**Hand-over after the visit to the state vocational training authority**

The authority runs several hundred sheet metal workshops and is tendering for a six-axis robot arm, on its own stand and with a gripper, to tend their press brakes. The arm takes blanks from a stack, holds them through the bend and puts the parts down. Volume: 400 a year.

**What it must do**
- Carry 20 kg, gripper included, at 1,850 mm from the base axis.
- Turn 140° each way about the base, and swing a quarter turn fully loaded in 1.5 s.
- Come back to a point within ±0.1 mm.
- Grip steel, stainless and aluminium blanks from one face. The usual blank is 370 × 460 × 1.5 mm, and 50 mm must stay free along two opposite edges for the die.
- Take other tools on an ISO 9409-1-50-4-M6 flange.
- Hold its pose when the power fails. If control fails at full speed, the three main axes must still be stopped at the ends of their travel.

**Where it goes**
- The feet must fit a 600 mm square of floor.
- Arm, stand and gripper together: 320 kg at most, for the workshops' hoists.
- 220 V, 50 Hz, and air at 0.5 to 0.7 MPa. The control cabinet is a separate lot.
- Scale dust and oil mist: IP54 at the wrist, IP50 elsewhere.

**Tender terms**
- The lowest compliant price wins. To bid €14,000 we need a works cost near €9,500 without the cabinet.
- Wearing parts must be catalogue sizes. The workshops' own staff must be able to change the wrist cables without sending the arm back.

**Our side**
We are a foundry and machine shop. Gear grinding goes out of house, and the tooling budget for the whole product is €80,000.

## Design

## What 20 kg at 1,850 mm asks of each axis

The links are a 170 mm shoulder offset, a 730 mm upper arm, a forearm 780 out and 100 up, and a 164 mm wrist. Stretched out, 170 + 730 + √(780² + 100²) + 164 = 1,850 mm.

The gripper's cups lie 84 mm beyond the flange, so I take the load there. My estimates for the links are 30 kg for the upper arm, 38 for the elbow and 22 for forearm and wrist.

- J2: 9.81 × (20 × 1.764 + 30 × 0.365 + 38 × 0.73 + 22 × 1.23) = 990 N m
- J3: 9.81 × (20 × 1.034 + 22 × 0.5) = 310 N m
- J4, J5: the gripper's middle is 248 mm out and 69 mm to the side, so 9.81 × 20 × 0.257 = 50 N m for the load alone
- J6: 9.81 × 20 × 0.069 = 14 N m

| Axis | Needs, N m | Rated / peak, N m | Motor | Ratio | Top speed | Motor rpm |
|---|---|---|---|---|---|---|
| J1 | acceleration only | 980 / 2,450 | 2 kW | 147 | 122°/s | 2,990 |
| J2 | 990 | 1,182 / 3,060 | 2 kW | 145.6 | 163°/s | 3,960 |
| J3 | 310 | 412 / 1,030 | 1 kW | 153 | 136°/s | 3,470 |
| J4 | 50 | 71 / 213 | 400 W | 80 | 273°/s | 3,640 |
| J5 | 50 | 71 / 178 | 400 W | 80 | 300°/s | 4,000 |
| J6 | 14 | 21 / 44 | 200 W | 50 | 375°/s | 3,125 |

The 2 kW motors may run at 4,000 rpm and the others at 5,000. Lifting full load at full reach and full speed takes 990 × 2.84 / 0.85 = 3.3 kW at J2, so that motor can do it only for moments.

## Choices that shape the arm

| Question | Taken | Rejected | Why |
|---|---|---|---|
| J1 drive | motor beside the axis, 4:1 spur stage, hollow reducer | motor on the axis | it blocks the cables' way up the middle |
| Place of the spur stage | before the reducer | after it | its 0.12 mm of play would be 0.12 / 94.5 × 1,850 = 2.3 mm at the flange; here it is 1/36.75 of that, 0.06 mm |
| J2 gravity load | carried by the motor | a balancer | 990 is below 1,182 N m, so a balancer only adds cost |
| Moving links | aluminium | iron | an iron upper arm with the same walls weighs about 35 kg more; with an iron elbow as well, J2 needs more than its 1,182 N m and the total passes 320 kg |
| J5 motor | 122.5 mm back, with a belt | on the J5 axis | it would stand 128 mm out of the fork; the belt's cover stands out 36 |
| Grip | vacuum | magnets | they don't hold aluminium |

## Shoulder, arm and elbow

The upper arm sits beside the shoulder and elbow, and each reducer's own bearings carry it from one side. That saves a second bearing line bored true to the first.

The arm is hollow, with walls of about 15 mm at mid-length. Twelve M12 screws hold it to J2. At 40 kN of preload, a bare head on 111 mm² of casting presses with 360 MPa, too much for A356. A 5 mm steel ring under the heads spreads each load to about 28 mm across and brings that to about 90 MPa, against a yield of about 165 when sand cast and treated to T6.

## Stopping a loaded arm

Cast lugs on J1 to J3 meet polyurethane buffers 1° past the travel. At J1, the links and a load at 1,850 mm make about 150 kg m², and ½ × 150 × 2.13² = 340 J. The 60 mm buffer has 79 cm³ of rubber; at 5 J/cm³, squeezed to half its height, it takes 395 J. J2's buffers take 500 J each against about 460, and J3's 80 against about 70. With the load at the cups J2 gets about 5 % more and J3 about 13 %, which leaves J3 hardly any margin. The supplier must confirm the 5 J/cm³.

## A wrist that lets its cables through

J4 turns a hollow shaft of 30 mm bore. A standing shaft would chafe nothing, but this one runs at 3,640 rpm, so a 25 mm guard tube inside it carries the leads. J4 and J5 have equal 36-tooth pulleys and 9 mm HTD 5M belts, which pull with 3.81 / 0.0287 = 133 N at the motor's peak. Slotted motor plates set their tension.

## What 400 a year does to the pieces

Sand patterns suit five cored aluminium castings at this volume and should leave tooling money for four cover moulds, which is still to be costed. They ask for draft, and their seats are milled. The base stands still, so it can be iron.

| Pieces | Material | Process |
|---|---|---|
| Turret, upper arm, elbow, forearm, wrist body | A356, T6 | sand cast, heat treated, milled |
| Base | cast iron | sand cast, milled |
| Centre gear, pinion, two input gears | 16MnCr5 | turned, hobbed, hardened, ground out of house |
| Cable tube, J4 shaft, wrist spigot, tool flange | C45 | turned |
| Guard tube, shaft spacer | stainless 304 | cut from tube |
| Pulleys, rims, wrist adapter, gripper riser | 6061-T6 | turned, the pulleys' grooves milled |
| Gripper plate, cup brackets | 6061-T6 | laser-cut |
| Rails, shaft sleeve | 6063-T6 | sawn |
| Stand | S235 | laser-cut plate and sawn tube, welded |
| Connector and motor plates, retainer, lead bracket | S235 | laser-cut, the bracket bent |
| Clamp rings | S355 | laser-cut |
| Hood, belt guard | DC01 | laser-cut, bent |
| Cable bush | NBR | laser-cut |
| Caps, fork covers | ABS | injection moulded |
| Encoder board | FR4 | etched, placed |

Motors with brakes and absolute encoders, reducers, bearings, seals, belts, buffers and vacuum parts are bought.

## Cables and hoses

In the base the harness lies in a loose 1,250 mm spiral, so 155° of J1 is on average 124° a metre. It rises through the 52 mm cable tube and runs inside the upper arm. The wrist has its own harness, which unplugs under the rear cap. It twists loosely along J4 and crosses J5 as a flat coil.

## Building and servicing it

1. Build turret, centre gear, J1 reducer and base upside down, then lower them onto the stand's two dowels.
2. Anchor the feet to the floor, then add the J1 motor, J2 reducer, upper arm and J2 motor.
3. Build the elbow on the bench and bolt it on.
4. Fit the J4 drive, then the forearm, whose screws go in from between the fork's cheeks.
5. Pull in the two harnesses, then fit the wrist, gripper, connector plate and covers.

A 6 mm gauge across J1 to J5 finds each zero again after a motor change; J6 has a pair of gauge holes.

## Check against the brief

- **20 kg at 1,850 mm:** met on rated torque. The reducers' bearings also take a tilting moment, about 1,200 N m at J1 and, for a moment, about 5,300 in a hard stop at J2; both are to be confirmed with their supplier.
- **140° each way:** met, 155°.
- **Quarter turn in 1.5 s:** met by calculation. At 980 N m it takes 1.57 / 2.13 + 2.13 × 150 / 980 = 1.1 s, and I estimate 0.1 s more for the rotor's inertia.
- **±0.1 mm:** to be tested; the spur stage uses 0.06 mm of the 0.2 mm band.
- **Blanks:** met, with 55 mm free at each end. Four cups at 0.05 MPa pull about 277 N on a 20 N blank. Sheets near the load limit need a bigger gripper.
- **Tool flange:** met, with four M6 threads on a 50 mm circle, a 31.5 mm pilot and a 6 mm dowel.
- **Holding without power:** every motor has a brake; to be tested.
- **End stops:** not met yet, and to be tested. If the motors don't brake, I estimate 445, 740 and 125 J, which squeezes the buffers of J2 and J3 by about 60 %. They must then be renewed and the lugs' roots checked for cracks. These energies and the 5 J/cm³ are both guesses, so with a fifth in hand the three axes' buffers must grow to 445 × 1.2 / 5 = 107, 178 and 30 cm³, and their lugs and blocks be worked out anew.
- **600 mm square:** met, 530 mm over the feet. The rear plug overhangs them, 369 mm behind the axis. Stretched out, the arm tilts the stand with about 1,200 N m, and its weight holds against only 277 × 9.81 × 0.265 = 720, so the feet must be anchored to the floor before the upper arm goes on, and in the workshops before the hoist lets go. A hard stop at J2 pulls more: 740 J over 0.28 rad, with a peak of about twice the mean, makes 5,300 N m, or (5,300 − 720) / 0.5 / 2 = 4.6 kN an anchor. Four M16 wedge anchors, rated for 10 kN each in concrete, therefore go in the box with each arm, for the 18 mm holes in the feet; they aren't drawn.
- **320 kg:** met, about 277 kg.
- **Supply:** met for 220 V, with 220 V motors, and for air from 0.6 to 0.7 MPa, as the regulator feeds the ejector at 0.6. At 0.5 MPa the grip isn't shown: the ejector's supplier must confirm that it still draws the 0.05 MPa of vacuum, or another ejector must be chosen.
- **IP54 and IP50:** IP50 is missed at the hood; the rest is to be tested. The wrist adapter's sealing land is only about 1.7 mm wide at the pocket's corners, so it is bedded in liquid gasket. The hood over J4's motor has open notches for the lines, so some dust reaches the belt. IP50 must keep out a 1 mm wire, so the notches need split rubber bushes, and the hood's open corners, the slot under its front edge and the wide gap under its rear must be closed. The vacuum ejector blows off under the hood, so its exhaust must then be led outside; J4's motor will run warmer, which is to be tested.
- **Catalogue wearing parts:** met for bearings, lip seals and belts. An 8 mm belt would have to be cut to order; the standard width is 9, which fits between the rims, 10 mm apart. The buffers' sizes are to be confirmed, and the wrist harness is made up from stock cable and plugs.
- **Wrist cables changed on site:** to be tested. The harness unplugs, but must be threaded through J4's guard tube and tied inside the forearm.
- **€9,500 and €80,000:** not costed; quotes for the bought parts, gear grinding and tooling must be added up with our own casting, machining and assembly before the bid. Sand patterns, no balancer, and one motor type for J1 and J2 and one for J4 and J5 serve them.

Some lines bend more tightly than I'd like at the ends of travel: by estimate the conduit to 82 mm at J2 and 53 at J3 (94 wanted), the wrist's vacuum hose to 15 (30 wanted) and the J5 coil to 18 (20 wanted). A tight coil wears out early, a kinked hose can drop the blank, and a split conduit lets 220 V leads chafe, so all three need longer loops, worked out to keep 20, 30 and 94 mm.

## What the arm can't yet stop, hold or keep out

The model that follows still has the small buffers, the tight loops and the open hood, and these hold up its release.

design.py (build123d, millimetres) builds the pieces and their assembly, and ends with product, the parts list, where each made piece names the folder of its shop programs. Its other words: bodies: what moves as one, the first standing still; joins: how the copies of a body hold; joints: a tree, each at 0 in the pose drawn; couples: gears, screws, belts and cables; order: each copy with the way it comes from, and how far; show: about six seconds of the product at work; stands: false if it is held, hung or bolted down; mounted: what a wall, door or bench holds; yearly: how many are made in a year; spec: the ratings, loads, sizes and flows of such a product; drives: what moves each axis; tools: tool points with their payload; harnesses: wires and cables with their ends, holds and runs, cut to length; tolerances: datums, sizes and fits that matter, by piece. Part 1 of 4:

FILE: design.py
"""Six-axis press brake tending arm, 20 kg at 1,850 mm, on its stand and with a vacuum frame gripper."""

import math
from bisect import bisect
from collections import defaultdict, namedtuple
from functools import cache
from itertools import accumulate

from build123d import *


X, Y, Z = Vector(1, 0, 0), Vector(0, 1, 0), Vector(0, 0, 1)
PITCH = {3: 0.5, 4: 0.7, 5: 0.8, 6: 1, 8: 1.25, 10: 1.5, 12: 1.75, 16: 2}
CLEAR = {3: 3.4, 4: 4.5, 5: 5.5, 6: 6.6, 8: 9, 10: 11, 12: 13.5, 16: 17.5}
LEAD_IN = 0.5
SLIP, CLOSE = 0.02, 0.01  # off the radius of a pilot, and of one that centres a gear mesh
TIGHT, EASY, FLOAT = 0.02, 0.02, 0.4  # on a bearing's diameters: interference at its tight ring and play at the other; end play of a floating bearing
SEAL_LEAD_IN = (1, 30)  # width, and angle to the axis, of the chamfer that leads an O-ring or a lip seal into its bore
SEAL_CONE = (2, 5)  # depth and length of the cone that leads a seal's lip onto its shaft

# A set of like holes. way points out of the metal; head is a counterbore (d, depth above the spots).
# kind is "through", "blind", "tap", "tap through", "ream", or "port" and "blind port", which are tapped for a plug at the mouth only.
Holes = namedtuple("Holes", "way spots d depth kind head", defaults=("through", None))
PLAIN, BLIND = ("through", "blind"), ("blind", "tap", "ream", "blind port")


def seat(origin, way):
    """The plane of a joint face, looking along way."""
    across = Y if abs(way.X) > 0.9 else X
    return Plane(origin, x_dir=across - way * way.dot(across), z_dir=way)


def ring(plane, circle, count, start=None, skip=()):
    """Points on a bolt circle; without a start they straddle the plane's x axis."""
    turns = [math.radians((180 / count if start is None else start) + 360 * k / count) for k in range(count) if k not in skip]
    return [plane.from_local_coords((circle / 2 * math.cos(t), circle / 2 * math.sin(t), 0)) for t in turns]


def radial(plane, circle, angle):
    """A plane at a point of a bolt circle that looks back at its face, with x pointing away from the axis."""
    spot = ring(plane, circle, 1, angle)[0]
    return Plane(spot, x_dir=spot - plane.origin, z_dir=-plane.z_dir)


def polar(radius, degrees):
    return radius * math.cos(math.radians(degrees)), radius * math.sin(math.radians(degrees))


# ---------------------------------------------------------------- axes
STAND_H = 250
SHOULDER_OUT, SHOULDER_UP, UPPER_ARM, ELBOW_UP, FOREARM, WRIST = 170, 495, 730, 100, 780, 164
POSE = {"J1": -3.5, "J2": -40, "J3": 15, "J4": -18, "J5": -24, "J6": -2}
RANGE = {"J1": (-155, 155), "J2": (-140, 65), "J3": (-75, 110), "J4": (-180, 180), "J5": (-115, 115), "J6": (-360, 360)}
SPEED = {"J1": 122, "J2": 163, "J3": 136, "J4": 273, "J5": 300, "J6": 375}

# Stops: a cast lug with radial flanks meets the whole face of a urethane buffer, and squeezes it against a cast block.
Buffer = namedtuple("Buffer", "d h stud stud_l")
J1_BUFFER, J2_BUFFER, J3_BUFFER = Buffer(60, 30, 8, 8), Buffer(45, 65, 10, 15), Buffer(25, 35, 6, 10)
BUFFER_PLATE, OVERRUN, STOP_DRAFT = 2, 1, 2


def stop_taps(plane, radius, sweep, lug_half, buffer):
    """The threads of the two buffers for a lug that sweeps between these angles round the plane's z; they stand square to the blocks' drafted faces."""
    taps, (level, lean) = [], polar(1, STOP_DRAFT)
    for angle, sense in zip(sorted(sweep), (1, -1)):
        angle -= sense * (lug_half + OVERRUN)
        look = plane.from_local_coords((*polar(sense * level, angle + 90), lean)) - plane.origin
        taps.append(Holes(look, [plane.from_local_coords(polar(radius, angle)) - look * buffer.h], buffer.stud, buffer.stud_l + 2.5, "tap"))
    return taps


ZERO_D = 6  # an axis is at zero when a gauge of this size enters the reamed holes or notches on both sides of its joint

# ---------------------------------------------------------------- bought drives
Motor = namedtuple("Motor", "side pilot pilot_h circle bolt flange shaft shaft_l key tip stator brake encoder torque")
MOTOR_130 = Motor(130, 110, 5, 145, 8, 12, 22, 55, 6, 6, 122, 42, 32, 9.55)
MOTOR_80 = Motor(80, 70, 3, 90, 6, 8, 19, 35, 6, 5, 100, 34, 26, 3.18)
MOTOR_400 = Motor(60, 50, 3, 70, 5, 7, 14, 30, 5, 0, 76, 28, 24, 1.27)
MOTOR_200 = MOTOR_400._replace(tip=5, stator=53, torque=0.64)
SOCKET_H, SOCKET_X, MOTOR_RIBS = 14, 9, range(-24, 25, 12)

# Cycloidal reducers: z = 0 is the case's seat and +z the output side.
Cycloidal = namedtuple("Cycloidal", "d flange grip pilot pilot_h nose circle bolts bolt skip room carrier back out out_circle out_bolts out_bolt out_skip module sun planet shift cranks gears pins")
RV_J1 = Cycloidal(250, 42, 42, 212, 10, 55, 233, 16, 10, (7, 8), 205, 200, 4, 65, 142, 12, 12, (0, 4, 8), 1.75, 48, 33, 0, 3, (-9, 2), 52)
RV_J2 = Cycloidal(222, 50, 28, 180, 10, 52, 200, 16, 10, (), 164, 160, 17, 60, 130, 12, 12, (), 1.5, 13, 47, 0.25, 3, (6, 15), 40)
RV_J3 = Cycloidal(190, 22, 22, 156, 12, 32, 174, 16, 8, (), 130, 140, -10, 44, 108, 8, 10, (), 1, 15, 57, 0.25, 2, (-20, -12), 40)
CRANK_D, LINK_DOWEL, WRIST_DOWEL = 20, (8, 20), (4, 10)
# A pilot centres a link on its reducer, and the dowel, in a radial slot, only sets its angle. Run, width, depth and lead-in
LINK_SLOT, WRIST_SLOT = [(1, d + 0.02, length / 2 + 1, LEAD_IN) for d, length in (LINK_DOWEL, WRIST_DOWEL)]
# The J5 unit is closed behind its flange, so its dowel is tight in the wrist body (P7), and the unit is ordered with a slip hole. Interference and play
J5_DOWEL_TIGHT, J5_DOWEL_PLAY = 0.02, 0.02
BACKLASH, SPUR_BACKLASH = 0.02, 0.06  # off each gear's teeth: in the reducers, and in the J1 spur stage, whose centres the turret fixes

# Strain wave units, in the same way.
Wave = namedtuple("Wave", "d flange pilot circle bolts bolt out_d out out_circle out_bolts out_bolt ratio")
WAVE_J4 = Wave(142, 24, 110, 130, 12, 5, 118, 50, 56, 8, 6, 80)
WAVE_J5 = Wave(107, 10, 86, 97, 8, 5, 64, 25, 42, 8, 6, 80)
WAVE_J6 = Wave(79, 10, 48, 71, 8, 4, 50, 34, 42, 8, 4, 50)
BEARING_6814, BEARING_6908, BEARING_6815 = (70, 90, 10), (40, 62, 12), (75, 95, 10)
SEAL_TUBE, SEAL_J1, SEAL_J2, SEAL_J3, SEAL_J6 = (60, 80, 8), (55, 72, 8), (35, 55, 8), (30, 47, 7), (26, 37, 7)  # DIN 3760

# ---------------------------------------------------------------- gears, shafts, belts
# Input gears: z = 0 is the motor's face.
Pinion = namedtuple("Pinion", "motor start sleeve sleeve_end neck teeth_at end module teeth shift backlash", defaults=(BACKLASH,))
PINION_J1 = Pinion(MOTOR_130, 10, SEAL_J1[0], 30, 40, 73, 91, RV_J1.module, 27, 0, SPUR_BACKLASH)
PINION_J2 = Pinion(MOTOR_130, 8, SEAL_J2[0], 58, 16, 77, 88, RV_J2.module, RV_J2.sun, RV_J2.shift)
PINION_J3 = Pinion(MOTOR_80, 5, SEAL_J3[0], 41, 12.5, 60, 70, RV_J3.module, RV_J3.sun, RV_J3.shift)
WHEEL_TEETH, CENTRE_Z, CENTRE_L, CENTRE_BORE, CENTRE_NECK = 108, 234, 73, 62, 76
CENTRE_SUN, CENTRE_WHEEL = (13, 26), (44, 60)
TUBE_BORE, TUBE_L, TUBE_FLANGE, TUBE_FLANGE_T, TUBE_CIRCLE = 52, 133, 88, 6, 75
BELT_PITCH, BELT_TEETH, BELT_W, BELT_T, PULLEY_TEETH = 5, 85, 9, 1.7, 36  # HTD 5M
BELT_SPAN = (BELT_TEETH - PULLEY_TEETH) * BELT_PITCH / 2
PULLEY_D, PULLEY_W, PULLEY_AT = 56.15, 13, 17
GROOVE_DEPTH, GROOVE_R, GROOVE_FLARE, TIP_R = 2.2, 1.6, 7, 0.5  # the HTD 5M groove: root radius, flanks in degrees, radius of the tips
RIM_D, RIM_BORE, RIM_T = 62, 48, 1.5
SHAFT_D, SHAFT_BORE, SHAFT_SOCKET, SHAFT_TAIL, SHAFT_PLAY = 45, 30, 16, 5, 1
SHAFT_KEY, KEY_DEPTH, CIRCLIP = (5, 12), 3, (37.5, 47, 1.75)  # DIN 6885 A 5 x 5 x 12 and DIN 471 40
GUARD_D, GUARD_WALL, GUARD_BACK = 25, 1.5, -148
CONDUIT_D, MOTOR_CONDUIT_D, ENCODER_LEAD_D, ARM_BUNDLE, WRIST_BUNDLE, J6_BUNDLE, HOSE_D = 26.5, 13.5, 4.2, 15.5, 9, 7, 6
SLEEVE_D, SLEEVE_L, SLEEVE_SEAT = 55, 240, 36
BELT_GUARD = (33, 34, -36, 51)  # half width and height inside, lower and upper edge
TENSION_PLATE, TENSION_SLOTS = (100, 68, 5), [(u * 42, v * 20) for u in (-1, 1) for v in (-1, 1)]

# ---------------------------------------------------------------- stand
STAND_PLATE, STAND_T = 424, 20  # the plate closes the base from below
LEG, LEG_WALL, LEG_AT, PAD, PAD_T, PAD_AT, ANCHOR_AT = 80, 4, 164, 150, 12, 190, 45

# ---------------------------------------------------------------- base (z = 0 under the foot)
FOOT, FOOT_T, FOOT_BOLTS, NECK_D, BASE_TOP, DECK_Z = 400, 24, 340, 260, 190, 160
BOX_W, BOX_H, BOX_Y, BOX_WALL = 204, 152, -250, 18
J1_CASE = seat((0, 0, 250), -Z)
J1_OUT = J1_CASE.offset(RV_J1.out)
J1_STOP_R, J1_STOP_Z, J1_LUG, J1_BLOCK = 172, 220, (133, 201, 8, 190), (137, 212, 250)  # the turret's lug: radii, half angle, underside; the base's block: radii, top
J1_SILL, J1_WALL = (112, 186), (-226, 18)  # the sill under the buffers: width and top; the wall behind them: its back and thickness
J1_ZERO_AT = Vector(0, -164, J1_BLOCK[2])
BASE_BAR, BAR_D = (126, -40, 36), 12  # the cast staple that the harness is tied to: radius, angle and height
FOOT_HOLES = Holes(Z, [Vector(u, v, 0) * FOOT_BOLTS / 2 + Z * (FOOT_T - 2) for u in (-1, 1) for v in (-1, 1)], CLEAR[16], FOOT_T - 2, head=(36, 3))
FOOT_DOWELS = Holes(Z, [Vector(u * 185, 0, 0) for u in (-1, 1)], 10, 11, "ream")
FOOT_SEAT = (FOOT_DOWELS.d + 0.05, 12, 1)  # width, depth and lead-in: the foot slips over one dowel with a round hole, and over the other with a slot
FOOT_BORE, FOOT_SLOT = (seat(FOOT_DOWELS.spots[0], -Z), [(*FOOT_SEAT, 45)]), (seat(FOOT_DOWELS.spots[1], -Z), 3, *FOOT_SEAT)
DECK_HOLES = Holes(-Z, ring(J1_OUT.offset(23), RV_J1.out_circle, RV_J1.out_bolts, 0, RV_J1.out_skip), CLEAR[12], 23, head=(22, 4))
BOND_TAP, BOND_BOSS = Holes(-Y, [Vector(-72, BOX_Y + 26, 127)], 5, 11, "tap", (18, 3)), 22  # the base's own earth, on a bare spot face that looks out of the tunnel
PANEL_TAPS = Holes(-Y, [Vector(u * 92, BOX_Y, z) for u in (-1, 1) for z in (20, 77, 134)], 5, 12, "tap")
J1_BUFFER_TAPS = stop_taps(Plane.XY.offset(J1_STOP_Z), J1_STOP_R, [90 + a for a in RANGE["J1"]], J1_LUG[2], J1_BUFFER)
DECK_SLOT = (radial(J1_OUT, RV_J1.out_circle, 180 / RV_J1.out_bolts), *LINK_SLOT)
# Grease goes in at the gear case's roof, down through the reducer and its carrier, and out through the deck at the side of the neck.
DRAIN_R, DRAIN_Z, DRAIN_D, DRAIN_RING = 86, 173, 8, 10
DRAIN_WELL = Holes(Z, [Vector(DRAIN_R, 0, J1_OUT.origin.Z)], DRAIN_D, J1_OUT.origin.Z - DRAIN_Z, "blind")
DRAIN_PORT = Holes(X, [Vector(NECK_D / 2 - 1, 0, DRAIN_Z)], 10, NECK_D / 2 + 4 - DRAIN_R, "blind port", (16, 3))
BASE_ZERO = Holes(Z, [J1_ZERO_AT], ZERO_D, 10, "ream")

PANEL, PANEL_Z = (198, 144, 5), 77
PLUG_AT, PLUG_CUT, PLUG_SCREWS = (-16, 106), (112, 35), (130, 32)  # size 24B panel cut-out
AIR_AT, EARTH_AT = (72, 112), (62, 86)  # the earth screw
BOARD, BOARD_Z, BOARD_HOLES, STANDOFF = (150, 50, 1.6), 47, (142, 42), 10
CELL_SPOTS, HOLDER_HOLES = ((-59, -13), (6, -13)), ((2.75, 6), (49.25, -6))  # Keystone 2460 holders
DSUB_AT, DSUB_SCREWS = (36, 8), 47.1

# ---------------------------------------------------------------- turret (z as for the base, y forward)
DISC_D, DISC_TOP, GEARCASE_D, GEARCASE_TOP, GEARCASE_ROOF = 350, 280, 284, 335, 298
J1_MOTOR = seat((-PINION_J1.module * (PINION_J1.teeth + WHEEL_TEETH) / 2, 0, 368), -Z)
J2_MOTOR = seat((-22, SHOULDER_OUT, SHOULDER_UP), X)
J2_CASE = seat((50, SHOULDER_OUT, SHOULDER_UP), X)
SHOULDER_D, RIB_X, RIB_R, RIB_FOOT, EYE_Z = 226, (22, 47), 119, (-52, 325), 630
RIB_KNEE, NECK_X, NECK_BACK, NECK_FLARE = (186, 184), -19, 50, 26
NECK_ROOM_X, NECK_ROOM = -4, [(40, 337, 6), (168, 337, 8), (202, 393, 8), (140, 393, 40), (100, 412, 40), (40, 412, 6)]
J2_STOP_R, J2_STOP_X, J2_BLOCKS = 136, 74, (56, 108)  # lengths of the front and the rear block
J2_SHROUD = (6, 8, 38)  # the cheek behind the rear buffer: gap, thickness and height
J2_LUG, J3_LUG = (53, 103, 148, 22, 16), (106, 96, 132, 15, 4)  # the upper arm's lugs: face, inner and outer side, half angle, nose radius
J2_LUG_SWEEP = 228  # the J2 lug is milled hollow to this diameter, round the reducer
J2_ZERO_AT, J3_ZERO_R, EAR_D, EYE_BOSS = Vector(0, -26, 123), 118, 24, 30
CLAMP_AT, CLAMP_SCREWS = Vector(110, -5, 340), 50
TURRET_CASE_TAPS = Holes(-Z, ring(J1_CASE, RV_J1.circle, RV_J1.bolts, skip=RV_J1.skip), 10, 21, "tap")
J1_MOTOR_TAPS = Holes(Z, ring(J1_MOTOR, MOTOR_130.circle, 4), 8, 15, "tap")
J2_MOTOR_TAPS = Holes(-X, ring(J2_MOTOR, MOTOR_130.circle, 4), 8, 15, "tap")
J2_CASE_TAPS = Holes(X, ring(J2_CASE, RV_J2.circle, RV_J2.bolts), 10, 20, "tap")
J2_BUFFER_TAPS = stop_taps(seat((J2_STOP_X, SHOULDER_OUT, SHOULDER_UP), X), J2_STOP_R, [90 + a for a in RANGE["J2"]], J2_LUG[3], J2_BUFFER)
CLAMP_TAPS = Holes(Z, [CLAMP_AT + Y * v * CLAMP_SCREWS / 2 for v in (-1, 1)], 6, 14, "tap")
# The robot is lifted on a two-legged sling by two eyes DIN 580 M12, 240 kg each at 45 degrees: one here and one on the elbow.
EYE_TAP = Holes(Z, [Vector(sum(RIB_X) / 2, SHOULDER_OUT, EYE_Z)], 12, 24, "tap", (EYE_BOSS + 2, 3))
TURRET_ZEROS = [Holes(-Z, [J1_ZERO_AT + Z * 3], ZERO_D, 29, "ream"), Holes(X, [J2_ZERO_AT + (RIB_X[1], SHOULDER_OUT, SHOULDER_UP)], ZERO_D, 27, "ream")]
BUSH_D, BUSH_Z, BUSH_T = 60, 324, 12
THROAT_D, THROAT_CORE = 54, 49  # bored with the centre bearing's seat, and the datum for the J1 motor's seat
BUSH_WAYS = {"arm": (7, 0, ARM_BUNDLE), "J1": (-11, -9, MOTOR_CONDUIT_D), "J2": (-11, 9, MOTOR_CONDUIT_D), "J2 encoder": (1, 16, ENCODER_LEAD_D)}
J1_GREASE = Holes(Z, [Vector(-40, -80, 340), Vector(76, -52, 340)], 6, 23, "port")
MOTOR_CLIP_TAP = Holes(-X, [J2_MOTOR.origin - Y * 92], 4, 8, "tap")
J2_GREASE = Holes(-X, [J2_MOTOR.origin + Z * 76], 6, 28, "port")

# ---------------------------------------------------------------- upper arm (z from the shoulder to the elbow)
HUB_X, HUB_PILOT, SHOULDER_HUB, ELBOW_HUB, ARM_WALL = 105, 5, 220, 210, 15
POCKET_X, POCKET_D = 136, (166, 138)
ARM_ROWS = [  # along, inner face, outer face, half width, fullness
    (-104, 126, 158, 15, 4), (-96, 124, 166, 43, 4), (-74, 122, 176, 75, 4.5), (-40, 120, 187, 97, 5), (0, 119, 198, 105, 5), (60, 120, 213, 102, 5),
    (130, 127, 228, 91, 5), (220, 136, 238, 80, 5), (340, 142, 240, 73, 5), (460, 141, 234, 72, 5), (580, 137, 225, 80, 5), (670, 131, 217, 95, 5),
    (730, 128, 210, 100, 5), (768, 128, 204, 93, 5), (801, 129, 196, 71, 4.5), (822, 131, 187, 40, 4), (829, 133, 178, 14, 4)]
ARM_CHANNEL = (165, 575, 78, 6)  # the recess along the inner face: from, to, width and depth
ARM_BARS = [(170, 0, 125), (166, 0, 644)]
POCKET_FLOOR, CLAMP_RING_T = POCKET_X - 2, 5
ARM_HUBS = ((0, RV_J2), (UPPER_ARM, RV_J3))
ARM_HOLES = [Holes(X, ring(seat((POCKET_FLOOR, 0, z), X), rv.out_circle, rv.out_bolts, 0), CLEAR[rv.out_bolt], 24) for z, rv in ARM_HUBS]
ARM_SLOTS = [(radial(seat((HUB_X + HUB_PILOT, 0, z), X), rv.out_circle, 180 / rv.out_bolts), *LINK_SLOT) for z, rv in ARM_HUBS]
ARM_ZEROS = [Holes(-X, [spot], ZERO_D, 12, "ream") for spot in (J2_ZERO_AT + X * J2_LUG[0], Vector(J3_LUG[0], 0, UPPER_ARM - J3_ZERO_R))]
ARM_GREASE = Holes(X, [Vector(POCKET_FLOOR, 0, z) for z, _ in ARM_HUBS], 6, 24, "port")

# ---------------------------------------------------------------- elbow (x along J3, y along the forearm)
DRUM_D, DRUM_X, DRUM_WALL, BULKHEAD_X = 210, (-120, 102), 11, (30, 42)
ELBOW_BACK, ELBOW_FRONT, BACK_WALL = -106, 232, 18
BARREL_ROWS = [(ELBOW_BACK, 54, 162, 102, 4), (-40, 40, 172, 97, 3), (50, 20, 182, 89, 2.3), (140, 16, 184, 84, 2), (ELBOW_FRONT, 20, 180, 80, 2)]
SADDLE_W, SADDLE_FRONT, SADDLE_TOP, TOWER, MOTOR_WINDOW = 186, 32, 186, (108, 16, 274), (66, 71)
J3_MOTOR, J3_CASE = seat((-15, 0, 0), X), seat((66, 0, 0), X)
J4_CASE = seat((0, 190, ELBOW_UP), Y)
J4_BACK = seat((0, ELBOW_BACK, ELBOW_UP), -Y)
J4_MOTOR = seat((0, ELBOW_BACK, ELBOW_UP + BELT_SPAN), -Y)
J3_STOP_R, J3_STOP_X, J3_BLOCK = 120, 117, 36
INLET_AT, INLET_D, INLET_SCREWS = Vector(DRUM_X[1], 72, 146), 30, 46
GROMMET_AT, GROMMET_D, GROMMET_BORE = Vector(-62, ELBOW_BACK, 108), 24, 9
J3_CASE_TAPS = Holes(X, ring(J3_CASE, RV_J3.circle, RV_J3.bolts), 8, 16, "tap")
J3_MOTOR_TAPS = Holes(-X, ring(J3_MOTOR, MOTOR_80.circle, 4), 6, 14, "tap")
J3_CAP_TAPS = Holes(-X, ring(seat((DRUM_X[0], 0, 0), -X), 192, 4), 4, 10, "tap")
J3_BUFFER_TAPS = stop_taps(seat((J3_STOP_X, 0, 0), X), J3_STOP_R, [-90 - a for a in RANGE["J3"]], J3_LUG[3], J3_BUFFER)
ELBOW_ZERO = Holes(X, [Vector(DRUM_X[1] - 1, 0, -J3_ZERO_R)], ZERO_D, EAR_D + 2, "ream")
ELBOW_NOTCH = (Plane((0, ELBOW_FRONT, ELBOW_UP + 70), x_dir=Z, z_dir=Y), ZERO_D)
ELBOW_EYE_TAP = EYE_TAP._replace(spots=[Vector(0, 90, 198)])
J3_GREASE = Holes(-Y, [Vector(48, -104, 0)], 6, 31, "port", (14, 4))
J4_CASE_TAPS = Holes(Y, ring(J4_CASE, WAVE_J4.circle, WAVE_J4.bolts), 5, 13, "tap")
RETAINER_W, RETAINER_BORE, RETAINER_T, RETAINER_CIRCLE = 70, 56, 3, 74
RETAINER_TAPS = Holes(-Y, ring(J4_BACK, RETAINER_CIRCLE, 4), 4, 10, "tap")
LEAD_BRACKET_X, LEAD_BRACKET_Y, LEAD_BRACKET_TOPS, LEAD_BRACKET_T = (-12, 42, 70), (-172, -156), (162, 120), 2.5  # tops of its plug panel and its foot
WRIST_PLUGS, WRIST_PLUG_W = {"wrist power": (6, 118), "wrist signals": (7, 145)}, 7.5  # pins in a row, and height on the panel
LEAD_BRACKET_TAPS = Holes(-Y, [Vector(x, ELBOW_BACK, 110) for x in (49, 63)], 4, 10, "tap")
J4_PLATE_TAPS = Holes(-Y, [J4_MOTOR.from_local_coords(p) for p in TENSION_SLOTS], 5, TOWER[1], "tap through")
J4_CAP_TAPS = Holes(-Y, [Vector(u * x, ELBOW_BACK, z) for u in (-1, 1) for x, z in ((60, 72), (60, 168))], 4, 10, "tap")
INLET_TAPS = Holes(X, [INLET_AT + Y * v * INLET_SCREWS / 2 for v in (-1, 1)], 5, 11, "tap")
HOOD_TAPS = [Holes(X * u, [Vector(u * SADDLE_W / 2, y, 170) for y in (-94, 8)], 5, 10, "tap") for u in (-1, 1)]
EJECTOR_AT, EJECTOR, EJECTOR_SCREWS = Vector(73, -38, SADDLE_TOP), (24, 76, 62), 90
EJECTOR_TAPS = Holes(Z, [EJECTOR_AT + Y * v * EJECTOR_SCREWS / 2 for v in (-1, 1)], 4, 8, "tap")
ELBOW_CLIP_TAPS = Holes(Z, [Vector(-66, -72, SADDLE_TOP), Vector(-10, 178, SADDLE_TOP + 4)], 4, 8, "tap")

COVER_WALL, WELL_D = 3, 12
J3_CAP_L, J3_CAP_END = 98, 146
J4_CAP_ROWS = [(0, 57, 184, 94, 4.4), (50, 61, 178, 91, 4.4), (95, 68, 169, 86, 4.2), (112, 76, 162, 78, 3.8), (120, 86, 152, 66, 3.2)]
J4_CAP_PANEL = (84, 40, 3)
BELT_NOTCH = (70, 34)
HOOD_Y, HOOD_Z, HOOD_T, HOOD_R, HOOD_FRONT_Z = (-250, 36), (160, 283), 1.5, 5, 190
HOOD_NOTCH = {1: (-54, 30, 238), -1: (-44, 48, 216)}  # middle, width and top of the notches for the lines

# ---------------------------------------------------------------- forearm (y along J4, x along J5)
FORE_ROWS = [  # along, left, right, half height, fullness
    (236, -75, 75, 75, 2), (258, -73, 73, 73, 2), (300, -58, 58, 58, 2), (365, -47, 47, 47, 2), (435, -46, 46, 46, 2), (505, -48, 48, 47, 2.1), (550, -64, 60, 54, 2.6),
    (595, -84, 78, 63, 4), (645, -88, 82, 65, 5), (FOREARM, -88, 82, 65, 5), (805, -88, 82, 60, 5), (826, -88, 82, 46, 5), (840, -88, 82, 25, 5), (844, -88, 82, 10, 5)]
FORK_X, FORK_GAP, FORK_ROOT = (-68, 62), 92, 704
FORE_BORE, FORE_FLANGE, FORE_MOUTH, FORE_SEAT_D, PLUG_Y = 72, 14, 42, 70, 698  # the root's inner flange, and the plug in the way to its screws
FORE_BAR = (39, 560, 0)  # a tie staple at the wall, out of the way of the root's screws
J5_CASE = seat((FORK_X[0], FOREARM, 0), X)
J5_MOTOR = Plane((FORK_X[0], FOREARM - BELT_SPAN, 0), x_dir=-Z, z_dir=-X)
J5_BEARING = seat((FORK_X[1], FOREARM, 0), X)
J5_ZERO_R = 62
FORK_COVER_R, FORK_COVER_Y, BELT_COVER_H, CABLE_COVER_H = 58, 645, 36, 30
FORK_COVER_SPOTS = [(603, 0), (717, -42), (717, 42)]
J4_OUT = seat((0, J4_CASE.origin.Y + WAVE_J4.out, 0), Y)
FORE_HOLES = Holes(Y, ring(J4_OUT.offset(FORE_FLANGE), WAVE_J4.out_circle, WAVE_J4.out_bolts), CLEAR[WAVE_J4.out_bolt], FORE_FLANGE)
WASHER_SCREWS = {  # ISO 10644: thread, length, and diameter and thickness of the captive washer
    "Forearm screw": (WAVE_J4.out_bolt, 25, 12, 1.6), "Rail screw": (5, 30, 15, 1), "Plate screw": (5, 14, 10, 1), "Bracket screw": (5, 10, 10, 1), "Earth screw": (5, 8, 10, 1)}
FORE_SLOT = (radial(J4_OUT, WAVE_J4.out_circle, 0), *WRIST_SLOT)
FORE_NOTCHES = [(Plane((0, FORE_ROWS[0][0], 70), x_dir=Z, z_dir=-Y), ZERO_D), (seat(J5_BEARING.origin + Y * J5_ZERO_R, X), 17)]
J5_CASE_TAPS = Holes(-X, ring(J5_CASE, WAVE_J5.circle, WAVE_J5.bolts), 5, 12, "tap")
J5_PLATE_TAPS = Holes(-X, [J5_MOTOR.from_local_coords(p) for p in TENSION_SLOTS], 5, 13, "tap")
FORK_COVER_TAPS = [Holes(X * u, [Vector(x, *p) for p in FORK_COVER_SPOTS], 4, 9, "tap") for u, x in zip((-1, 1), FORK_X)]
FORE_CLIP_TAP = Holes(-X, [Vector(-54, 475, 0)], 4, 8, "tap")
CHEEK_CLIP_TAP = Holes(X, [Vector(FORK_X[1], 702, -12)], 4, 9, "tap")

# ---------------------------------------------------------------- wrist (y along J6)
WRIST_W, WRIST_HUB, WRIST_FRONT, WRIST_POCKET = 86, 82, 93, 64
WRIST_POCKET_R, WRIST_MOUTH_R, WRIST_MOUTH_DEPTH = 15, 12, 14  # its cored corners, and the milled mouth for the motor's flange, which leaves the adapter a land all round
WRIST_ROWS = [(-46, -28, 28, 8, 3), (-42, -34, 34, 20, 3), (-32, -38, 38, 34, 3.5), (-17, -40, 40, 43, 4), (0, -41, 41, 46, 4), (50, -41, 41, 43, 3.6), (WRIST_FRONT, -42.5, 42.5, 43, 3)]
J5_SPIGOT_D, ADAPTER_D, ADAPTER_CIRCLE = 24, 85, 75
J6_MOTOR = Plane((0, WRIST_FRONT, 0), x_dir=Z, z_dir=Y)
J6_CASE = J6_MOTOR.offset(23)
WRIST_HOLES = Holes(X, ring(seat((-WRIST_W / 2 + 5, 0, 0), X), WAVE_J5.out_circle, WAVE_J5.out_bolts), CLEAR[6], 5, head=(11, 12))
WRIST_DOWEL_HOLE = Holes(-X, ring(seat((-WRIST_W / 2, 0, 0), X), WAVE_J5.out_circle, 1, 0), WRIST_DOWEL[0] - J5_DOWEL_TIGHT, 6, "ream")
WRIST_ASIDE = (WRIST_DOWEL[1] - WRIST_DOWEL_HOLE.depth) / 2  # the body enters the fork this far toward the bearing's cheek, so that its dowel passes the other
WRIST_ZEROS = [Holes(X, [Vector(WRIST_W / 2, J5_ZERO_R, 0)], ZERO_D, 7, "ream"),  # for J5
               Holes(Z, [Vector(0, 68, 41)], ZERO_D, 4.5, "ream", (12, 3))]  # for J6: on top, between the cheeks and in line with the tool flange's
SPIGOT_SEAT, SPIGOT_PILOT, SPIGOT_BORE, SPIGOT_COLLAR, SPIGOT_L, SPIGOT_CIRCLE = seat((WRIST_W / 2, 0, 0), X), 57, 48, 80, 17, 66
SPIGOT_TAPS = Holes(X, ring(SPIGOT_SEAT, SPIGOT_CIRCLE, 4), 4, 10, "tap")
ADAPTER_TAPS = Holes(Y, ring(J6_MOTOR, ADAPTER_CIRCLE, 4, 0), 4, 11, "tap")
ADAPTER_DOWELS = Holes(Y, ring(J6_MOTOR, ADAPTER_CIRCLE, 2, 15), 3, 6, "ream")
FLANGE_D, FLANGE_T, FLANGE_PILOT, FLANGE_PILOT_H, FLANGE_CIRCLE, FLANGE_SPIGOT = 63, 14, 31.5, 6, 50, 20  # ISO 9409-1-50-4-M6

# ---------------------------------------------------------------- gripper (z out of the flange)
RISER_L, GRIP_PLATE = 24, (100, 90, 8)
PROFILE, SLOT, PROFILE_CORE = 20, 6, 4.2
GRIP_X, GRIP_Y = (-215, 95), (-140, 210)  # middles of the side rails, and their ends
CROSS_Y = (GRIP_Y[0] + PROFILE / 2, -35, 35, GRIP_Y[1] - PROFILE / 2)
CUP_X, CUP_REACH, CUP_D, CUP_DROP, CUP_BRACKET = (-160, 45), 45, 50, 52, (30, 70, 4)
MANIFOLD_X, BLANK = -100, (370, 460, 1.5)  # the blank stands out from both ends of the frame, to lie on the die


# ================================================================ features
def outline(points, plane=Plane.XY):
    """A sketch through corners (u, v) or (u, v, radius)."""
    with BuildSketch() as sketch:
        corners = [p[:2] for p in points]
        turn = sum(a[0] * b[1] - a[1] * b[0] for a, b in zip(corners, corners[1:] + corners[:1]))
        Polygon(*(corners if turn > 0 else corners[::-1]), align=None)
        for p in points:
            if len(p) > 2:
                fillet(sketch.vertices().sort_by_distance((*p[:2], 0))[0], p[2])
    return plane * sketch.sketch


def oblong(plane, w, h, r=0):
    """A rectangular sketch about the plane's origin."""
    with BuildSketch() as sketch:
        RectangleRounded(w, h, r) if r else Rectangle(w, h)
    return plane * sketch.sketch


def turned(profile, plane=Plane.XY, mode=Mode.ADD):
    """Revolves corners (radius, z) or (radius, z, fillet) about the plane's z."""
    revolve(outline(profile, Plane(plane.origin, x_dir=plane.x_dir, z_dir=-plane.y_dir)), Axis(plane.origin, plane.z_dir), mode=mode)


def rod(d, z0, z1, plane=Plane.XY, mode=Mode.ADD):
    add(Solid.make_cylinder(d / 2, z1 - z0, plane.offset(z0)), mode=mode)


def block(w, h, z0, z1, plane=Plane.XY, r=0, mode=Mode.ADD):
    extrude(oblong(plane.offset(z0), w, h, r), z1 - z0, dir=plane.z_dir, mode=mode)


def boss(w, h, z0, z1, plane, r, draft=2, mode=Mode.ADD):
    """A cast pad, w by h at z1, that widens toward z0."""
    grow = abs(z1 - z0) * math.tan(math.radians(draft))
    loft([oblong(plane.offset(z0), w + 2 * grow, h + 2 * grow, r + grow), oblong(plane.offset(z1), w, h, r)], ruled=True, mode=mode)


def led_in(steps):
    """Steps (d, depth, lead-in, its angle); without one of its own only the first has a lead-in."""
    return [(d, depth, *(lead or (LEAD_IN * (k == 0), 45))) for k, (d, depth, *lead) in enumerate(steps)]


def bore(plane, steps):
    """Bores steps into a face."""
    profile, top = [(0, 0)], 0
    for d, depth, lead, angle in led_in(steps):
        profile += [(d / 2 + lead, -top)] * (lead > 0) + [(d / 2, -top - lead / math.tan(math.radians(angle))), (d / 2, -depth)]
        top = depth
    turned([*profile, (0, -top)], plane, Mode.SUBTRACT)


def dowel_slot(plane, run, wide, depth, lead):
    """A slot along the plane's x, with a lead-in all round."""
    with BuildSketch() as slot:
        SlotCenterToCenter(run, wide)
    with BuildSketch() as mouth:
        SlotCenterToCenter(run, wide + 2 * lead)
    extrude(plane * slot.sketch, depth, dir=-plane.z_dir, mode=Mode.SUBTRACT)
    loft([plane * mouth.sketch, plane.offset(-lead) * slot.sketch], ruled=True, mode=Mode.SUBTRACT)


NOTCH_RUN = 16


def notch(plane, depth):
    """A zero notch in a face, open along the plane's x."""
    with BuildSketch() as slot:
        SlotCenterPoint((NOTCH_RUN / 2, 0), (0, 0), ZERO_D)
    extrude(plane * slot.sketch, depth, dir=-plane.z_dir, mode=Mode.SUBTRACT)


def sector(plane, toward, half, mode):
    """A long wedge from the plane's z axis, half degrees either side of toward."""
    extrude(outline([(0, 0), polar(250, toward - half), polar(250, toward + half)], plane), 300, both=True, mode=mode)


def stop_block(taps, buffer, length, root, foot, face, hub, shroud=None):
    """The block behind a buffer of J2 or J3, wider by root toward the axis. It rises along x from foot, and past the housing's face it stands clear of the diameter hub."""
    spot, look, top, (gap, thick, high) = taps.spots[0], (taps.way - X * taps.way.X).normalized(), buffer.d / 2 + 1, shroud or (0, 0, 0)
    inward = X.cross(look) * math.copysign(1, X.cross(look).dot(face.origin - spot))
    middle = spot - look * (length / 2 + top * math.tan(math.radians(STOP_DRAFT)))
    with BuildPart() as stop:
        boss(length, buffer.d + root + gap + thick / 2, foot - spot.X, top, Plane(middle + inward * (root - gap - thick / 2) / 2, x_dir=look, z_dir=X), 3, STOP_DRAFT)
        if shroud:
            boss(length + high, thick, foot - spot.X, top, Plane(middle + look * high / 2 - inward * (buffer.d / 2 + gap + thick / 2), x_dir=look, z_dir=X), 3, STOP_DRAFT)
        turned([(0, 0), (hub / 2, 0), (hub / 2 + 1.5, 50), (0, 50)], face, Mode.SUBTRACT)
    return stop.part


def drilled_depth(holes):
    """How deep the drill's full diameter goes."""
    return holes.depth + {"tap": 3 * PITCH.get(holes.d, 0), "ream": 1}.get(holes.kind, 0)


def drill_size(holes):
    return {"through": holes.d, "blind": holes.d, "ream": round(holes.d - 0.2, 1)}.get(holes.kind) or round(holes.d - PITCH[holes.d] + 0.001, 1)


def full_depth(holes):
    """How deep the thread or the finished diameter goes."""
    return 1.5 * holes.d if "port" in holes.kind else holes.depth


def drill(*sets):
    tools = []
    for holes in sets:
        r, core, deep, full = holes.d / 2, drill_size(holes) / 2, drilled_depth(holes), full_depth(holes)
        profile = [(0, holes.head[1]), (holes.head[0] / 2, holes.head[1]), (holes.head[0] / 2, 0)] if holes.head else [(0, 0)]
        profile += [(r, 0), (r, -full)] + ([(core, -full), (core, -deep)] if deep > full else [])
        profile += [(0, -deep - (0.36 * core if holes.kind in BLIND else 0))]
        with BuildPart(mode=Mode.PRIVATE) as tool:
            turned(profile)
        tools += [seat(spot, holes.way).location * tool.part.solid() for spot in holes.spots]
    if tools:
        add(tools, mode=Mode.SUBTRACT)


def tie_bridge(at, along, across, span, d):
    """Leaves a bridge standing in a cored room: a short bar that a cable tie goes round, between two cross bars."""
    for side in (-1, 1):
        rod(d, -span / 2, span / 2, seat(Vector(at) + along * side * 16, across), Mode.SUBTRACT)
    rod(d - 2, -16, 16, seat(at, along), Mode.SUBTRACT)


def tie_staple(at, along, toward, reach, d):
    """The same at a wall, where the room has to stay free: a round bar in the form of a U, without an edge to chafe on."""
    corners = [Vector(at) + along * side * 14 + toward * out for side, out in ((-1, reach), (-1, 0), (1, 0), (1, reach))]
    with BuildLine() as path:
        FilletPolyline(*corners, radius=0.8 * d)
    with BuildSketch(seat(corners[0], toward)) as bar:
        Circle(d / 2)
    sweep(bar.sketch, path.line, mode=Mode.SUBTRACT)


def keyway(shaft, wide, z0, z1):
    block(wide + 0.02, wide + 0.02, z0, z1, seat((shaft / 2 - 0.2, 0, 0), Z), mode=Mode.SUBTRACT)


def key(motor, z0, z1):
    block(motor.key, motor.key, z0, z1, seat((motor.shaft / 2 - 0.5, 0, 0), Z))


def gear_sketch(module, teeth, z, shift=0, backlash=BACKLASH):
    """Involute teeth of 20 degrees, one of them on +x."""
    pitch, pressure = module * teeth / 2, math.radians(20)
    base, tip, root = pitch * math.cos(pressure), pitch + (1 + shift) * module, pitch - (1.25 - shift) * module
    thick = module * (math.pi / 2 + 2 * shift * math.tan(pressure)) - backlash
    involute = lambda a: math.tan(a) - a
    half = lambda r: math.degrees(thick / (2 * pitch) + involute(pressure) - involute(math.acos(min(base / r, 1))))
    foot = max(base, root)
    radii = [foot + (tip - foot) * t for t in (0, 0.1, 0.3, 0.6, 1)]
    tooth = [Edge.make_three_point_arc(*[polar(tip, side * half(tip)) for side in (-1, 0, 1)]),
             Edge.make_three_point_arc(*[polar(root, 180 / teeth + side * (180 / teeth - half(foot))) for side in (-1, 0, 1)])]
    for side in (-1, 1):
        tooth.append(Edge.make_spline([Vector(polar(r, side * half(r))) for r in radii]))
        if foot > root:
            tooth.append(Edge.make_line(polar(root, side * half(foot)), polar(foot, side * half(foot))))
    return Pos(0, 0, z) * Face(Wire.combine([edge.rotate(Axis.Z, 360 * k / teeth) for k in range(teeth) for edge in tooth], 1e-6)[0])


def section(x, y0, y1, half, n):
    """A closed outline across x, y0 to y1 wide and 2 * half high. n: 2 an ellipse, 5 nearly square. Both halves lean in from the parting z = 0."""
    y, wide, edges = (y0 + y1) / 2, (y1 - y0) / 2, []
    lean = min(math.tan(math.radians(2)) * half, 0.6 * wide)
    turns = [k * math.pi / 400 for k in range(401)]
    rise = [abs(math.sin(t)) ** (2 / n) if 0 < k < 400 else 0 for k, t in enumerate(turns)]
    for high in (half, -half):
        fine = [Vector(x, y + (wide - lean * r) * math.copysign(abs(math.cos(t)) ** (2 / n), math.cos(t)), high * r) for t, r in zip(turns, rise)]
        run = [0, *accumulate((b - a).length for a, b in zip(fine, fine[1:]))]
        spots = [(bisect(run, run[-1] * k / 12) - 1, run[-1] * k / 12) for k in range(1, 12)]
        points = [fine[0], *(fine[i] + (fine[i + 1] - fine[i]) * ((s - run[i]) / (run[i + 1] - run[i])) for i, s in spots), fine[-1]]
        ways = [Vector(0, -lean, way * high).normalized() * (run[-1] / 12) for way in (1, -1)]
        edges.append(Edge.make_spline(points, ways, parameters=list(range(13)), scale=False))
    return Wire(edges)


def even(rows):
    """Rows at even steps, on curves that pass through the given ones and never overshoot them."""
    steps = [math.hypot(b[0] - a[0], max(abs(v - u) for u, v in zip(a[1:4], b[1:4]))) for a, b in zip(rows, rows[1:])]
    rates = [[(v - u) / h for u, v in zip(a, b)] for a, b, h in zip(rows, rows[1:], steps)]
    slopes = [rates[0], *([2 * p * q / (p + q) if p * q > 0 else 0 for p, q in zip(a, b)] for a, b in zip(rates, rates[1:])), rates[-1]]
    out, count = [], min(max(round(sum(steps) / 20), 12), 40)
    for i in range(count):
        s, k = i * sum(steps) / (count - 1), 0
        while k < len(steps) - 1 and s > steps[k]:
            s, k = s - steps[k], k + 1
        t, h = s / steps[k], steps[k]
        out.append([(1 + 2 * t) * (1 - t) ** 2 * a + t * (1 - t) ** 2 * h * p + t * t * (3 - 2 * t) * b + t * t * (t - 1) * h * q
                    for a, b, p, q in zip(rows[k], rows[k + 1], slopes[k], slopes[k + 1])])
    return out


def flowing(rows, plane):
    """A smooth solid along the plane's x through the rows."""
    return Solid.make_loft([plane * section(*row) for row in even(rows)])


ALONG_ARM = Plane((0, 0, 0), x_dir=Z, z_dir=Y)
ALONG_BARREL = Plane((0, 0, 0), x_dir=Y, z_dir=X)
ALONG_FOREARM = Plane((0, 0, 0), x_dir=Y, z_dir=-Z)


# ================================================================ castings: a skin, the room that cores leave, and the machined piece
BASE_BORE = (seat((0, 0, BASE_TOP), Z), [(RV_J1.carrier, BASE_TOP - J1_OUT.origin.Z)])


@cache
def base_skin():
    with BuildPart() as skin:
        boss(FOOT - 2, FOOT - 2, 0, FOOT_T, Plane.XY, 30)
        fillet(skin.edges().group_by(Axis.Z)[-1], 4)
        turned([(0, FOOT_T - 2), (169, FOOT_T - 2), (NECK_D / 2 + 4, 98, 120), (NECK_D / 2, BASE_TOP), (0, BASE_TOP)])
        for corner in range(45, 360, 90):  # ribs toward the foot bolts
            way = Plane.XY.rotated((0, 0, corner))
            loft([oblong(way.shift_origin((*polar(r, corner), 0)).offset(z), long, wide, 6) for r, z, long, wide in ((162, FOOT_T - 1, 104, 22), (120, 150, 18, 14))], ruled=True)
        half = BOX_W / 2
        extrude(outline([(-half, 0), (half, 0), (half - 3, BOX_H, 10), (3 - half, BOX_H, 10)], seat((0, BOX_Y, 0), -Y)), 180, dir=Y)
        (wide, sill), (back, thick) = J1_SILL, J1_WALL
        boss(wide + 4, 122, BOX_H - 4, sill, seat((0, back + 58, 0), Z), 8)
        boss(wide, thick, sill, J1_BLOCK[2], seat((0, back + thick / 2, 0), Z), 5, 1.5)
        grow = (J1_STOP_Z - sill) * math.tan(math.radians(STOP_DRAFT)) - J1_BUFFER.h / math.cos(math.radians(STOP_DRAFT))
        angle = 90 + RANGE["J1"][0] - J1_LUG[2] - OVERRUN
        flank = [Vector(polar(r, angle)) + polar(grow, angle + 90) for r in J1_BLOCK[:2]]
        wedge = [(p.X, p.Y, 4) for p in flank] + [(-p.X, p.Y, 4) for p in flank[::-1]]
        extrude(outline(wedge, Plane.XY.offset(sill)), J1_BLOCK[2] - sill, taper=STOP_DRAFT)  # stop block
    return skin.part


@cache
def base_room():
    with BuildPart() as room:
        turned([(0, 0), (150, 0), (149, FOOT_T), (NECK_D / 2 - 12, 96, 120), (NECK_D / 2 - 16, DECK_Z, 10), (50, DECK_Z), (49, BASE_TOP), (0, BASE_TOP)])
        block(BOX_W - 2 * BOX_WALL, BOX_H - 28, -170, 0, seat((0, BOX_Y, PANEL_Z), -Y), 8)
        block(2 * BOND_BOSS, 2 * BOND_BOSS, -20, 2, seat(BOND_TAP.spots[0] + (-BOND_BOSS / 2, 0, BOND_BOSS / 2), -Y), BOND_BOSS / 2, Mode.SUBTRACT)
        r, angle, z = BASE_BAR
        tie_staple((*polar(r, angle), z), Vector(polar(1, angle + 90)), Vector(polar(1, angle)), 26, BAR_D - 2)
    return room.part


def make_base():
    with BuildPart() as base:
        add(base_skin())
        add(base_room(), mode=Mode.SUBTRACT)
        bore(*BASE_BORE)
        bore(*FOOT_BORE)
        dowel_slot(*FOOT_SLOT)
        dowel_slot(*DECK_SLOT)
        drill(FOOT_HOLES, DECK_HOLES, BOND_TAP, PANEL_TAPS, BASE_ZERO, *J1_BUFFER_TAPS, DRAIN_WELL)
        drill(DRAIN_PORT)
    return base.part

TURRET_BORES = {
    "J1 case": (J1_CASE, [(RV_J1.pilot, 12, *SEAL_LEAD_IN)]),
    "centre bearing": (seat((0, 0, GEARCASE_ROOF), -Z), [(BEARING_6814[1] + EASY, CENTRE_Z + CENTRE_L + FLOAT - GEARCASE_ROOF), (SEAL_TUBE[1], 19, *SEAL_LEAD_IN),
                                                         (THROAT_D, BUSH_Z + 1 - GEARCASE_ROOF)]),
    "J1 motor": (-J1_MOTOR, [(MOTOR_130.pilot, 6), (SEAL_J1[1], 23, *SEAL_LEAD_IN)]),
    "J2 motor": (-J2_MOTOR, [(MOTOR_130.pilot, 6), (SEAL_J2[1], 19, *SEAL_LEAD_IN), (42, 28)]),
    "J2 case": (J2_CASE, [(RV_J2.pilot, 12, *SEAL_LEAD_IN)])}
LUG_FACE = Vector(0, J1_STOP_R, J1_LUG[3]), 90


def rib_sketch(x):
    """The shoulder rib, from the gear case round the J2 housing."""
    with BuildSketch(seat((x, 0, 0), X)) as sketch:
        with BuildLine():
            centre, back, front = Vector(SHOULDER_OUT, SHOULDER_UP), RIB_FOOT, (166, DISC_TOP - 4)
            arc = ThreePointArc(*[centre + Vector(polar(RIB_R, a)) for a in (140, 60, -34)])
            Polyline(arc @ 1, front, (back[0], front[1]), back, centre + Vector(polar(*RIB_KNEE)), arc @ 0)
        make_face()
    return sketch.sketch


@cache
def turret_skin():
    under, disc, case = J1_CASE.origin.Z, DISC_D / 2, GEARCASE_D / 2
    with BuildPart() as skin:
        turned([(0, under), (126, under), (129, under + 3), (disc, under + 5, 6), (disc, DISC_TOP - 2, 8), (case + 1, DISC_TOP + 3, 8), (case - 1, GEARCASE_TOP - 3, 12), (0, GEARCASE_TOP + 2)])
        inner, outer, half, low = J1_LUG
        lug = [(inner, low - 2.5), (outer, low - 2.5), (outer, DISC_TOP + 4, 20), (inner + 20, GEARCASE_TOP), (inner, GEARCASE_TOP)]
        ear = [(inner, under + 4), (outer + 3, under + 4, 4), (outer + 3, DISC_TOP + 4, 6), (inner, DISC_TOP + 4)]
        for shape, spread in ((lug, half), (ear, 2 * half)):
            with BuildPart():  # the J1 stop lug, and the ear of the disc that carries it
                for side in (-1, 1):
                    extrude(outline(shape, seat((0, 0, 0), X)), side * 60, taper=1.2)
                sector(Plane.XY.offset(under), 90, spread, Mode.INTERSECT)
        pad = -J1_MOTOR
        rod(84, -100, -20, pad)
        loft([oblong(pad.offset(-48), 60, 60, 20), oblong(pad.offset(-24), 134, 134, 14), oblong(pad, 134, 134, 14)], ruled=True)
        left, right, r = J2_MOTOR.origin.X, J2_CASE.origin.X, SHOULDER_D / 2
        turned([(0, left), (r - 0.6, left), (r, 0), (r - 1.2, right), (0, right)], seat((0, SHOULDER_OUT, SHOULDER_UP), X))
        with BuildPart():  # the neck, a box with the rib as one side; it flares into the gear case
            for x in (NECK_X - NECK_FLARE, RIB_X[0] + 2):
                extrude(outline([(NECK_BACK - 4, 320), (120, 320), (120, DISC_TOP - 5), (150, DISC_TOP - 5), (243, 430), (NECK_BACK + 26, 450), (NECK_BACK + 4, 350, 40)], seat((0, 0, 0), X)), x, taper=2)
            flank = [(NECK_X - NECK_FLARE - 4, 260), (NECK_X - NECK_FLARE - 4, GEARCASE_TOP - 4), (NECK_X, GEARCASE_TOP + 20, 40), (NECK_X, 460), (-80, 460), (-80, 260)]
            extrude(outline(flank, seat((0, 0, 0), -Y)), 300, dir=Y, mode=Mode.SUBTRACT)
        with BuildPart() as rib:
            extrude(rib_sketch(RIB_X[0]), RIB_X[1] - RIB_X[0], taper=2)
            fillet(rib.edges().group_by(Axis.X)[-1], 3)
        for taps, length, shroud in zip(J2_BUFFER_TAPS, J2_BLOCKS, (None, J2_SHROUD)):
            add(stop_block(taps, J2_BUFFER, length, 12, RIB_X[0], J2_CASE, SHOULDER_D + 1, shroud))
        turned([(0, RIB_X[0] - RIB_X[1]), (EAR_D / 2 + 1, RIB_X[0] - RIB_X[1]), (EAR_D / 2, 0), (0, 0)], seat(TURRET_ZEROS[1].spots[0], X))
        rod(EYE_BOSS, -26, 2, seat(EYE_TAP.spots[0], Z))
        boss(34, 70, -12, 0, seat(CLAMP_AT, Z), 8)
        for spot in J1_GREASE.spots:
            rod(18, -10, 0, seat(spot, Z))
    return skin.part


@cache
def turret_rooms():
    """The gear case with its cable way, the arch in the rib, the J2 grease room and the inside of the neck."""
    under = J1_CASE.origin.Z
    with BuildPart() as gears:
        turned([(0, under), (103, under), (103, DISC_TOP + 2, 3), (124, DISC_TOP + 6, 8), (124, GEARCASE_TOP - 17, 8), (62, GEARCASE_TOP - 17, 6), (58, GEARCASE_ROOF, 3),
                *stepped(GEARCASE_ROOF, (66, BUSH_Z - 4), (THROAT_CORE, BUSH_Z), (BUSH_D, BUSH_Z + BUSH_T)), (BUSH_D / 2 + 2, GEARCASE_TOP + 16), (0, GEARCASE_TOP + 16)])
        rod(62, 0, 101, J1_MOTOR)
    with BuildPart() as arch:
        block(58, 62, RIB_X[0] - 1, J2_STOP_X + J2_BUFFER.d / 2 + 2, seat((0, 10, GEARCASE_TOP + 26), X), 24)
        block(60, 60, 0, GEARCASE_TOP + 2, seat((RIB_X[1] + 31, 10, 0), Z), mode=Mode.SUBTRACT)
    with BuildPart() as grease:
        turned([(0, 0), (87, 0), (85, -44, 6), (0, -44)], J2_CASE)
    with BuildPart() as neck:
        extrude(outline(NECK_ROOM, seat(X * NECK_ROOM_X, X)), RIB_X[0] - NECK_ROOM_X)
        fillet(neck.edges().group_by(Axis.X)[0], 5)
    return gears.part, arch.part, grease.part, neck.part


def make_turret():
    with BuildPart() as turret:
        add(turret_skin())
        for room in turret_rooms():
            add(room, mode=Mode.SUBTRACT)
        rod(LUG_FACE[1], 0, 3, seat(LUG_FACE[0], -Z), Mode.SUBTRACT)
        for plane, steps in TURRET_BORES.values():
            bore(plane, steps)
        drill(TURRET_CASE_TAPS, J1_MOTOR_TAPS, J2_MOTOR_TAPS, J2_CASE_TAPS, *J2_BUFFER_TAPS, *TURRET_ZEROS, CLAMP_TAPS, EYE_TAP, MOTOR_CLIP_TAP, J1_GREASE, J2_GREASE)
    return turret.part


ARM_BORES = [(seat((HUB_X, 0, z), -X), [(rv.carrier, HUB_PILOT)]) for z, rv in ARM_HUBS]


def clamp_ring_size(rv):
    """Bore and outside of the steel ring that spreads the screws' load on the casting."""
    return rv.out_circle - 2 * rv.out_bolt - 4, rv.out_circle + 2 * rv.out_bolt


ARM_SEATS = [(Vector(POCKET_FLOOR, 0, z), clamp_ring_size(rv)[1] + 3) for z, rv in ARM_HUBS]


@cache
def arm_skin():
    with BuildPart() as skin:
        add(flowing(ARM_ROWS, ALONG_ARM))
        for z, d, (face, inner, outer, half, nose), toward in ((0, SHOULDER_HUB, J2_LUG, 1), (UPPER_ARM, ELBOW_HUB, J3_LUG, -1)):
            turned([(0, HUB_X), (d / 2, HUB_X), (d / 2, 142, 30), (d / 2 - 22, 162), (0, 162)], seat((0, 0, z), X))
            heel = [(150, d / 2 - 16), (HUB_X + 1, d / 2 - 16), (HUB_X + 1, inner)] if face < HUB_X else [(150, inner)]
            lug = outline([(x, z + toward * r, *corner) for x, r, *corner in [*heel, (face, inner), (face, outer, nose), (150, outer)]], seat((0, 0, 0), -Y))
            with BuildPart():
                for side in (-1, 1):
                    extrude(lug, side * outer * math.tan(math.radians(half)), taper=2)
                sector(seat((0, 0, z), X), 90 * toward, half, Mode.INTERSECT)
    return skin.part


@cache
def arm_channel():
    start, stop, wide, deep = ARM_CHANNEL
    floor = [(x + deep, z) for z, x, *_ in ARM_ROWS if 100 < z < 700]
    with BuildPart() as channel:
        with BuildSketch(Plane.XZ):
            with BuildLine():
                Spline(*floor)
                Polyline(floor[-1], (HUB_X, floor[-1][1]), (HUB_X, floor[0][1]), floor[0])
            make_face()
        extrude(amount=wide, both=True)
        boss(wide - deep, stop - start - 4 * deep, 120, 150, seat(Z * (start + stop) / 2, X), 30, 30, Mode.INTERSECT)
    return channel.part


@cache
def arm_room():
    start, stop, _, deep = ARM_CHANNEL
    rows = [(z, max(x0 + ARM_WALL + deep * (start < z < stop), POCKET_X + 7), x1 - ARM_WALL, min(half - ARM_WALL, 64), 4) for z, x0, x1, half, _ in ARM_ROWS if 100 < z < 600]
    with BuildPart() as room:
        add(flowing([(40, POCKET_X + 7, 198, 56, 4), *rows, (UPPER_ARM - 30, POCKET_X + 9, 202, 56, 4)], ALONG_ARM))
        for z, d in zip((0, UPPER_ARM), POCKET_D):
            turned([(0, POCKET_X), (d / 2, POCKET_X, 5), (d / 2, 250), (0, 250)], seat((0, 0, z), X))
        for spot in ARM_BARS:
            tie_bridge(spot, Z, Y, 180, BAR_D - 2)
    return room.part


def make_upper_arm():
    with BuildPart() as arm:
        add(arm_skin())
        add(arm_channel(), mode=Mode.SUBTRACT)
        add(arm_room(), mode=Mode.SUBTRACT)
        rod(J2_LUG_SWEEP, J2_LUG[0] - 1, HUB_X, seat((0, 0, 0), X), Mode.SUBTRACT)
        for plane, steps in ARM_BORES:
            bore(plane, steps)
        for centre, d in ARM_SEATS:
            rod(d, 0, 5, seat(centre, X), Mode.SUBTRACT)
        for slot in ARM_SLOTS:
            dowel_slot(*slot)
        drill(*ARM_HOLES, *ARM_ZEROS, ARM_GREASE)
    return arm.part


ELBOW_BORES = {
    "J3 case": (seat((DRUM_X[1], 0, 0), X), [(RV_J3.d + 3, DRUM_X[1] - J3_CASE.origin.X), (RV_J3.pilot, DRUM_X[1] - J3_CASE.origin.X + 14, *SEAL_LEAD_IN)]),
    "J3 motor": (-J3_MOTOR, [(MOTOR_80.pilot, 4), (SEAL_J3[1], 14, *SEAL_LEAD_IN), (38, 20)]),
    "J4 case": (seat((0, ELBOW_FRONT, ELBOW_UP), Y), [(WAVE_J4.d + 3, ELBOW_FRONT - J4_CASE.origin.Y), (WAVE_J4.pilot, 66)]),
    "J4 bearing": (J4_BACK, [(BEARING_6908[1] + EASY, BEARING_6908[2]), (SLEEVE_D + 0.2, SLEEVE_SEAT)])}
GROMMET_HOLE = Holes(-Y, [GROMMET_AT], GROMMET_D, BACK_WALL)
J4_LEAD_WINDOW = (seat((-62, 2, SADDLE_TOP), Z), 30, 40, 9, -58)


@cache
def elbow_skin():
    r = DRUM_D / 2
    with BuildPart() as skin:
        turned([(0, DRUM_X[0]), (r, DRUM_X[0]), (r + 2.4, 0), (r, DRUM_X[1]), (0, DRUM_X[1])], seat((0, 0, 0), X))
        add(flowing(BARREL_ROWS, ALONG_BARREL))
        saddle = outline([(ELBOW_BACK, 128), (SADDLE_FRONT, 146, 14), (SADDLE_FRONT, SADDLE_TOP), (ELBOW_BACK, SADDLE_TOP)], seat((0, 0, 0), X))
        extrude(saddle, SADDLE_W / 2, both=True)
        half = TOWER[0] / 2
        extrude(outline([(-half, SADDLE_TOP), (half, SADDLE_TOP), (half, TOWER[2] - 2, 14), (0, TOWER[2]), (-half, TOWER[2] - 2, 14)], seat((0, ELBOW_BACK, 0), -Y)), TOWER[1], dir=Y)
        boss(66, 44, -INLET_AT.X + 20, 0, seat(INLET_AT, X), 20)
        for taps in J3_BUFFER_TAPS:
            add(stop_block(taps, J3_BUFFER, J3_BLOCK, 32, 0, seat(X * DRUM_X[1], X), DRUM_D + 4))
        boss(EAR_D, EAR_D + 12, -EAR_D, 0, seat(ELBOW_ZERO.spots[0] + Z * 8, X), 10)
        rod(EYE_BOSS, -24, 2, seat(ELBOW_EYE_TAP.spots[0], Z))
        rod(18, -14, 0, seat(ELBOW_CLIP_TAPS.spots[1], Z))
    return skin.part
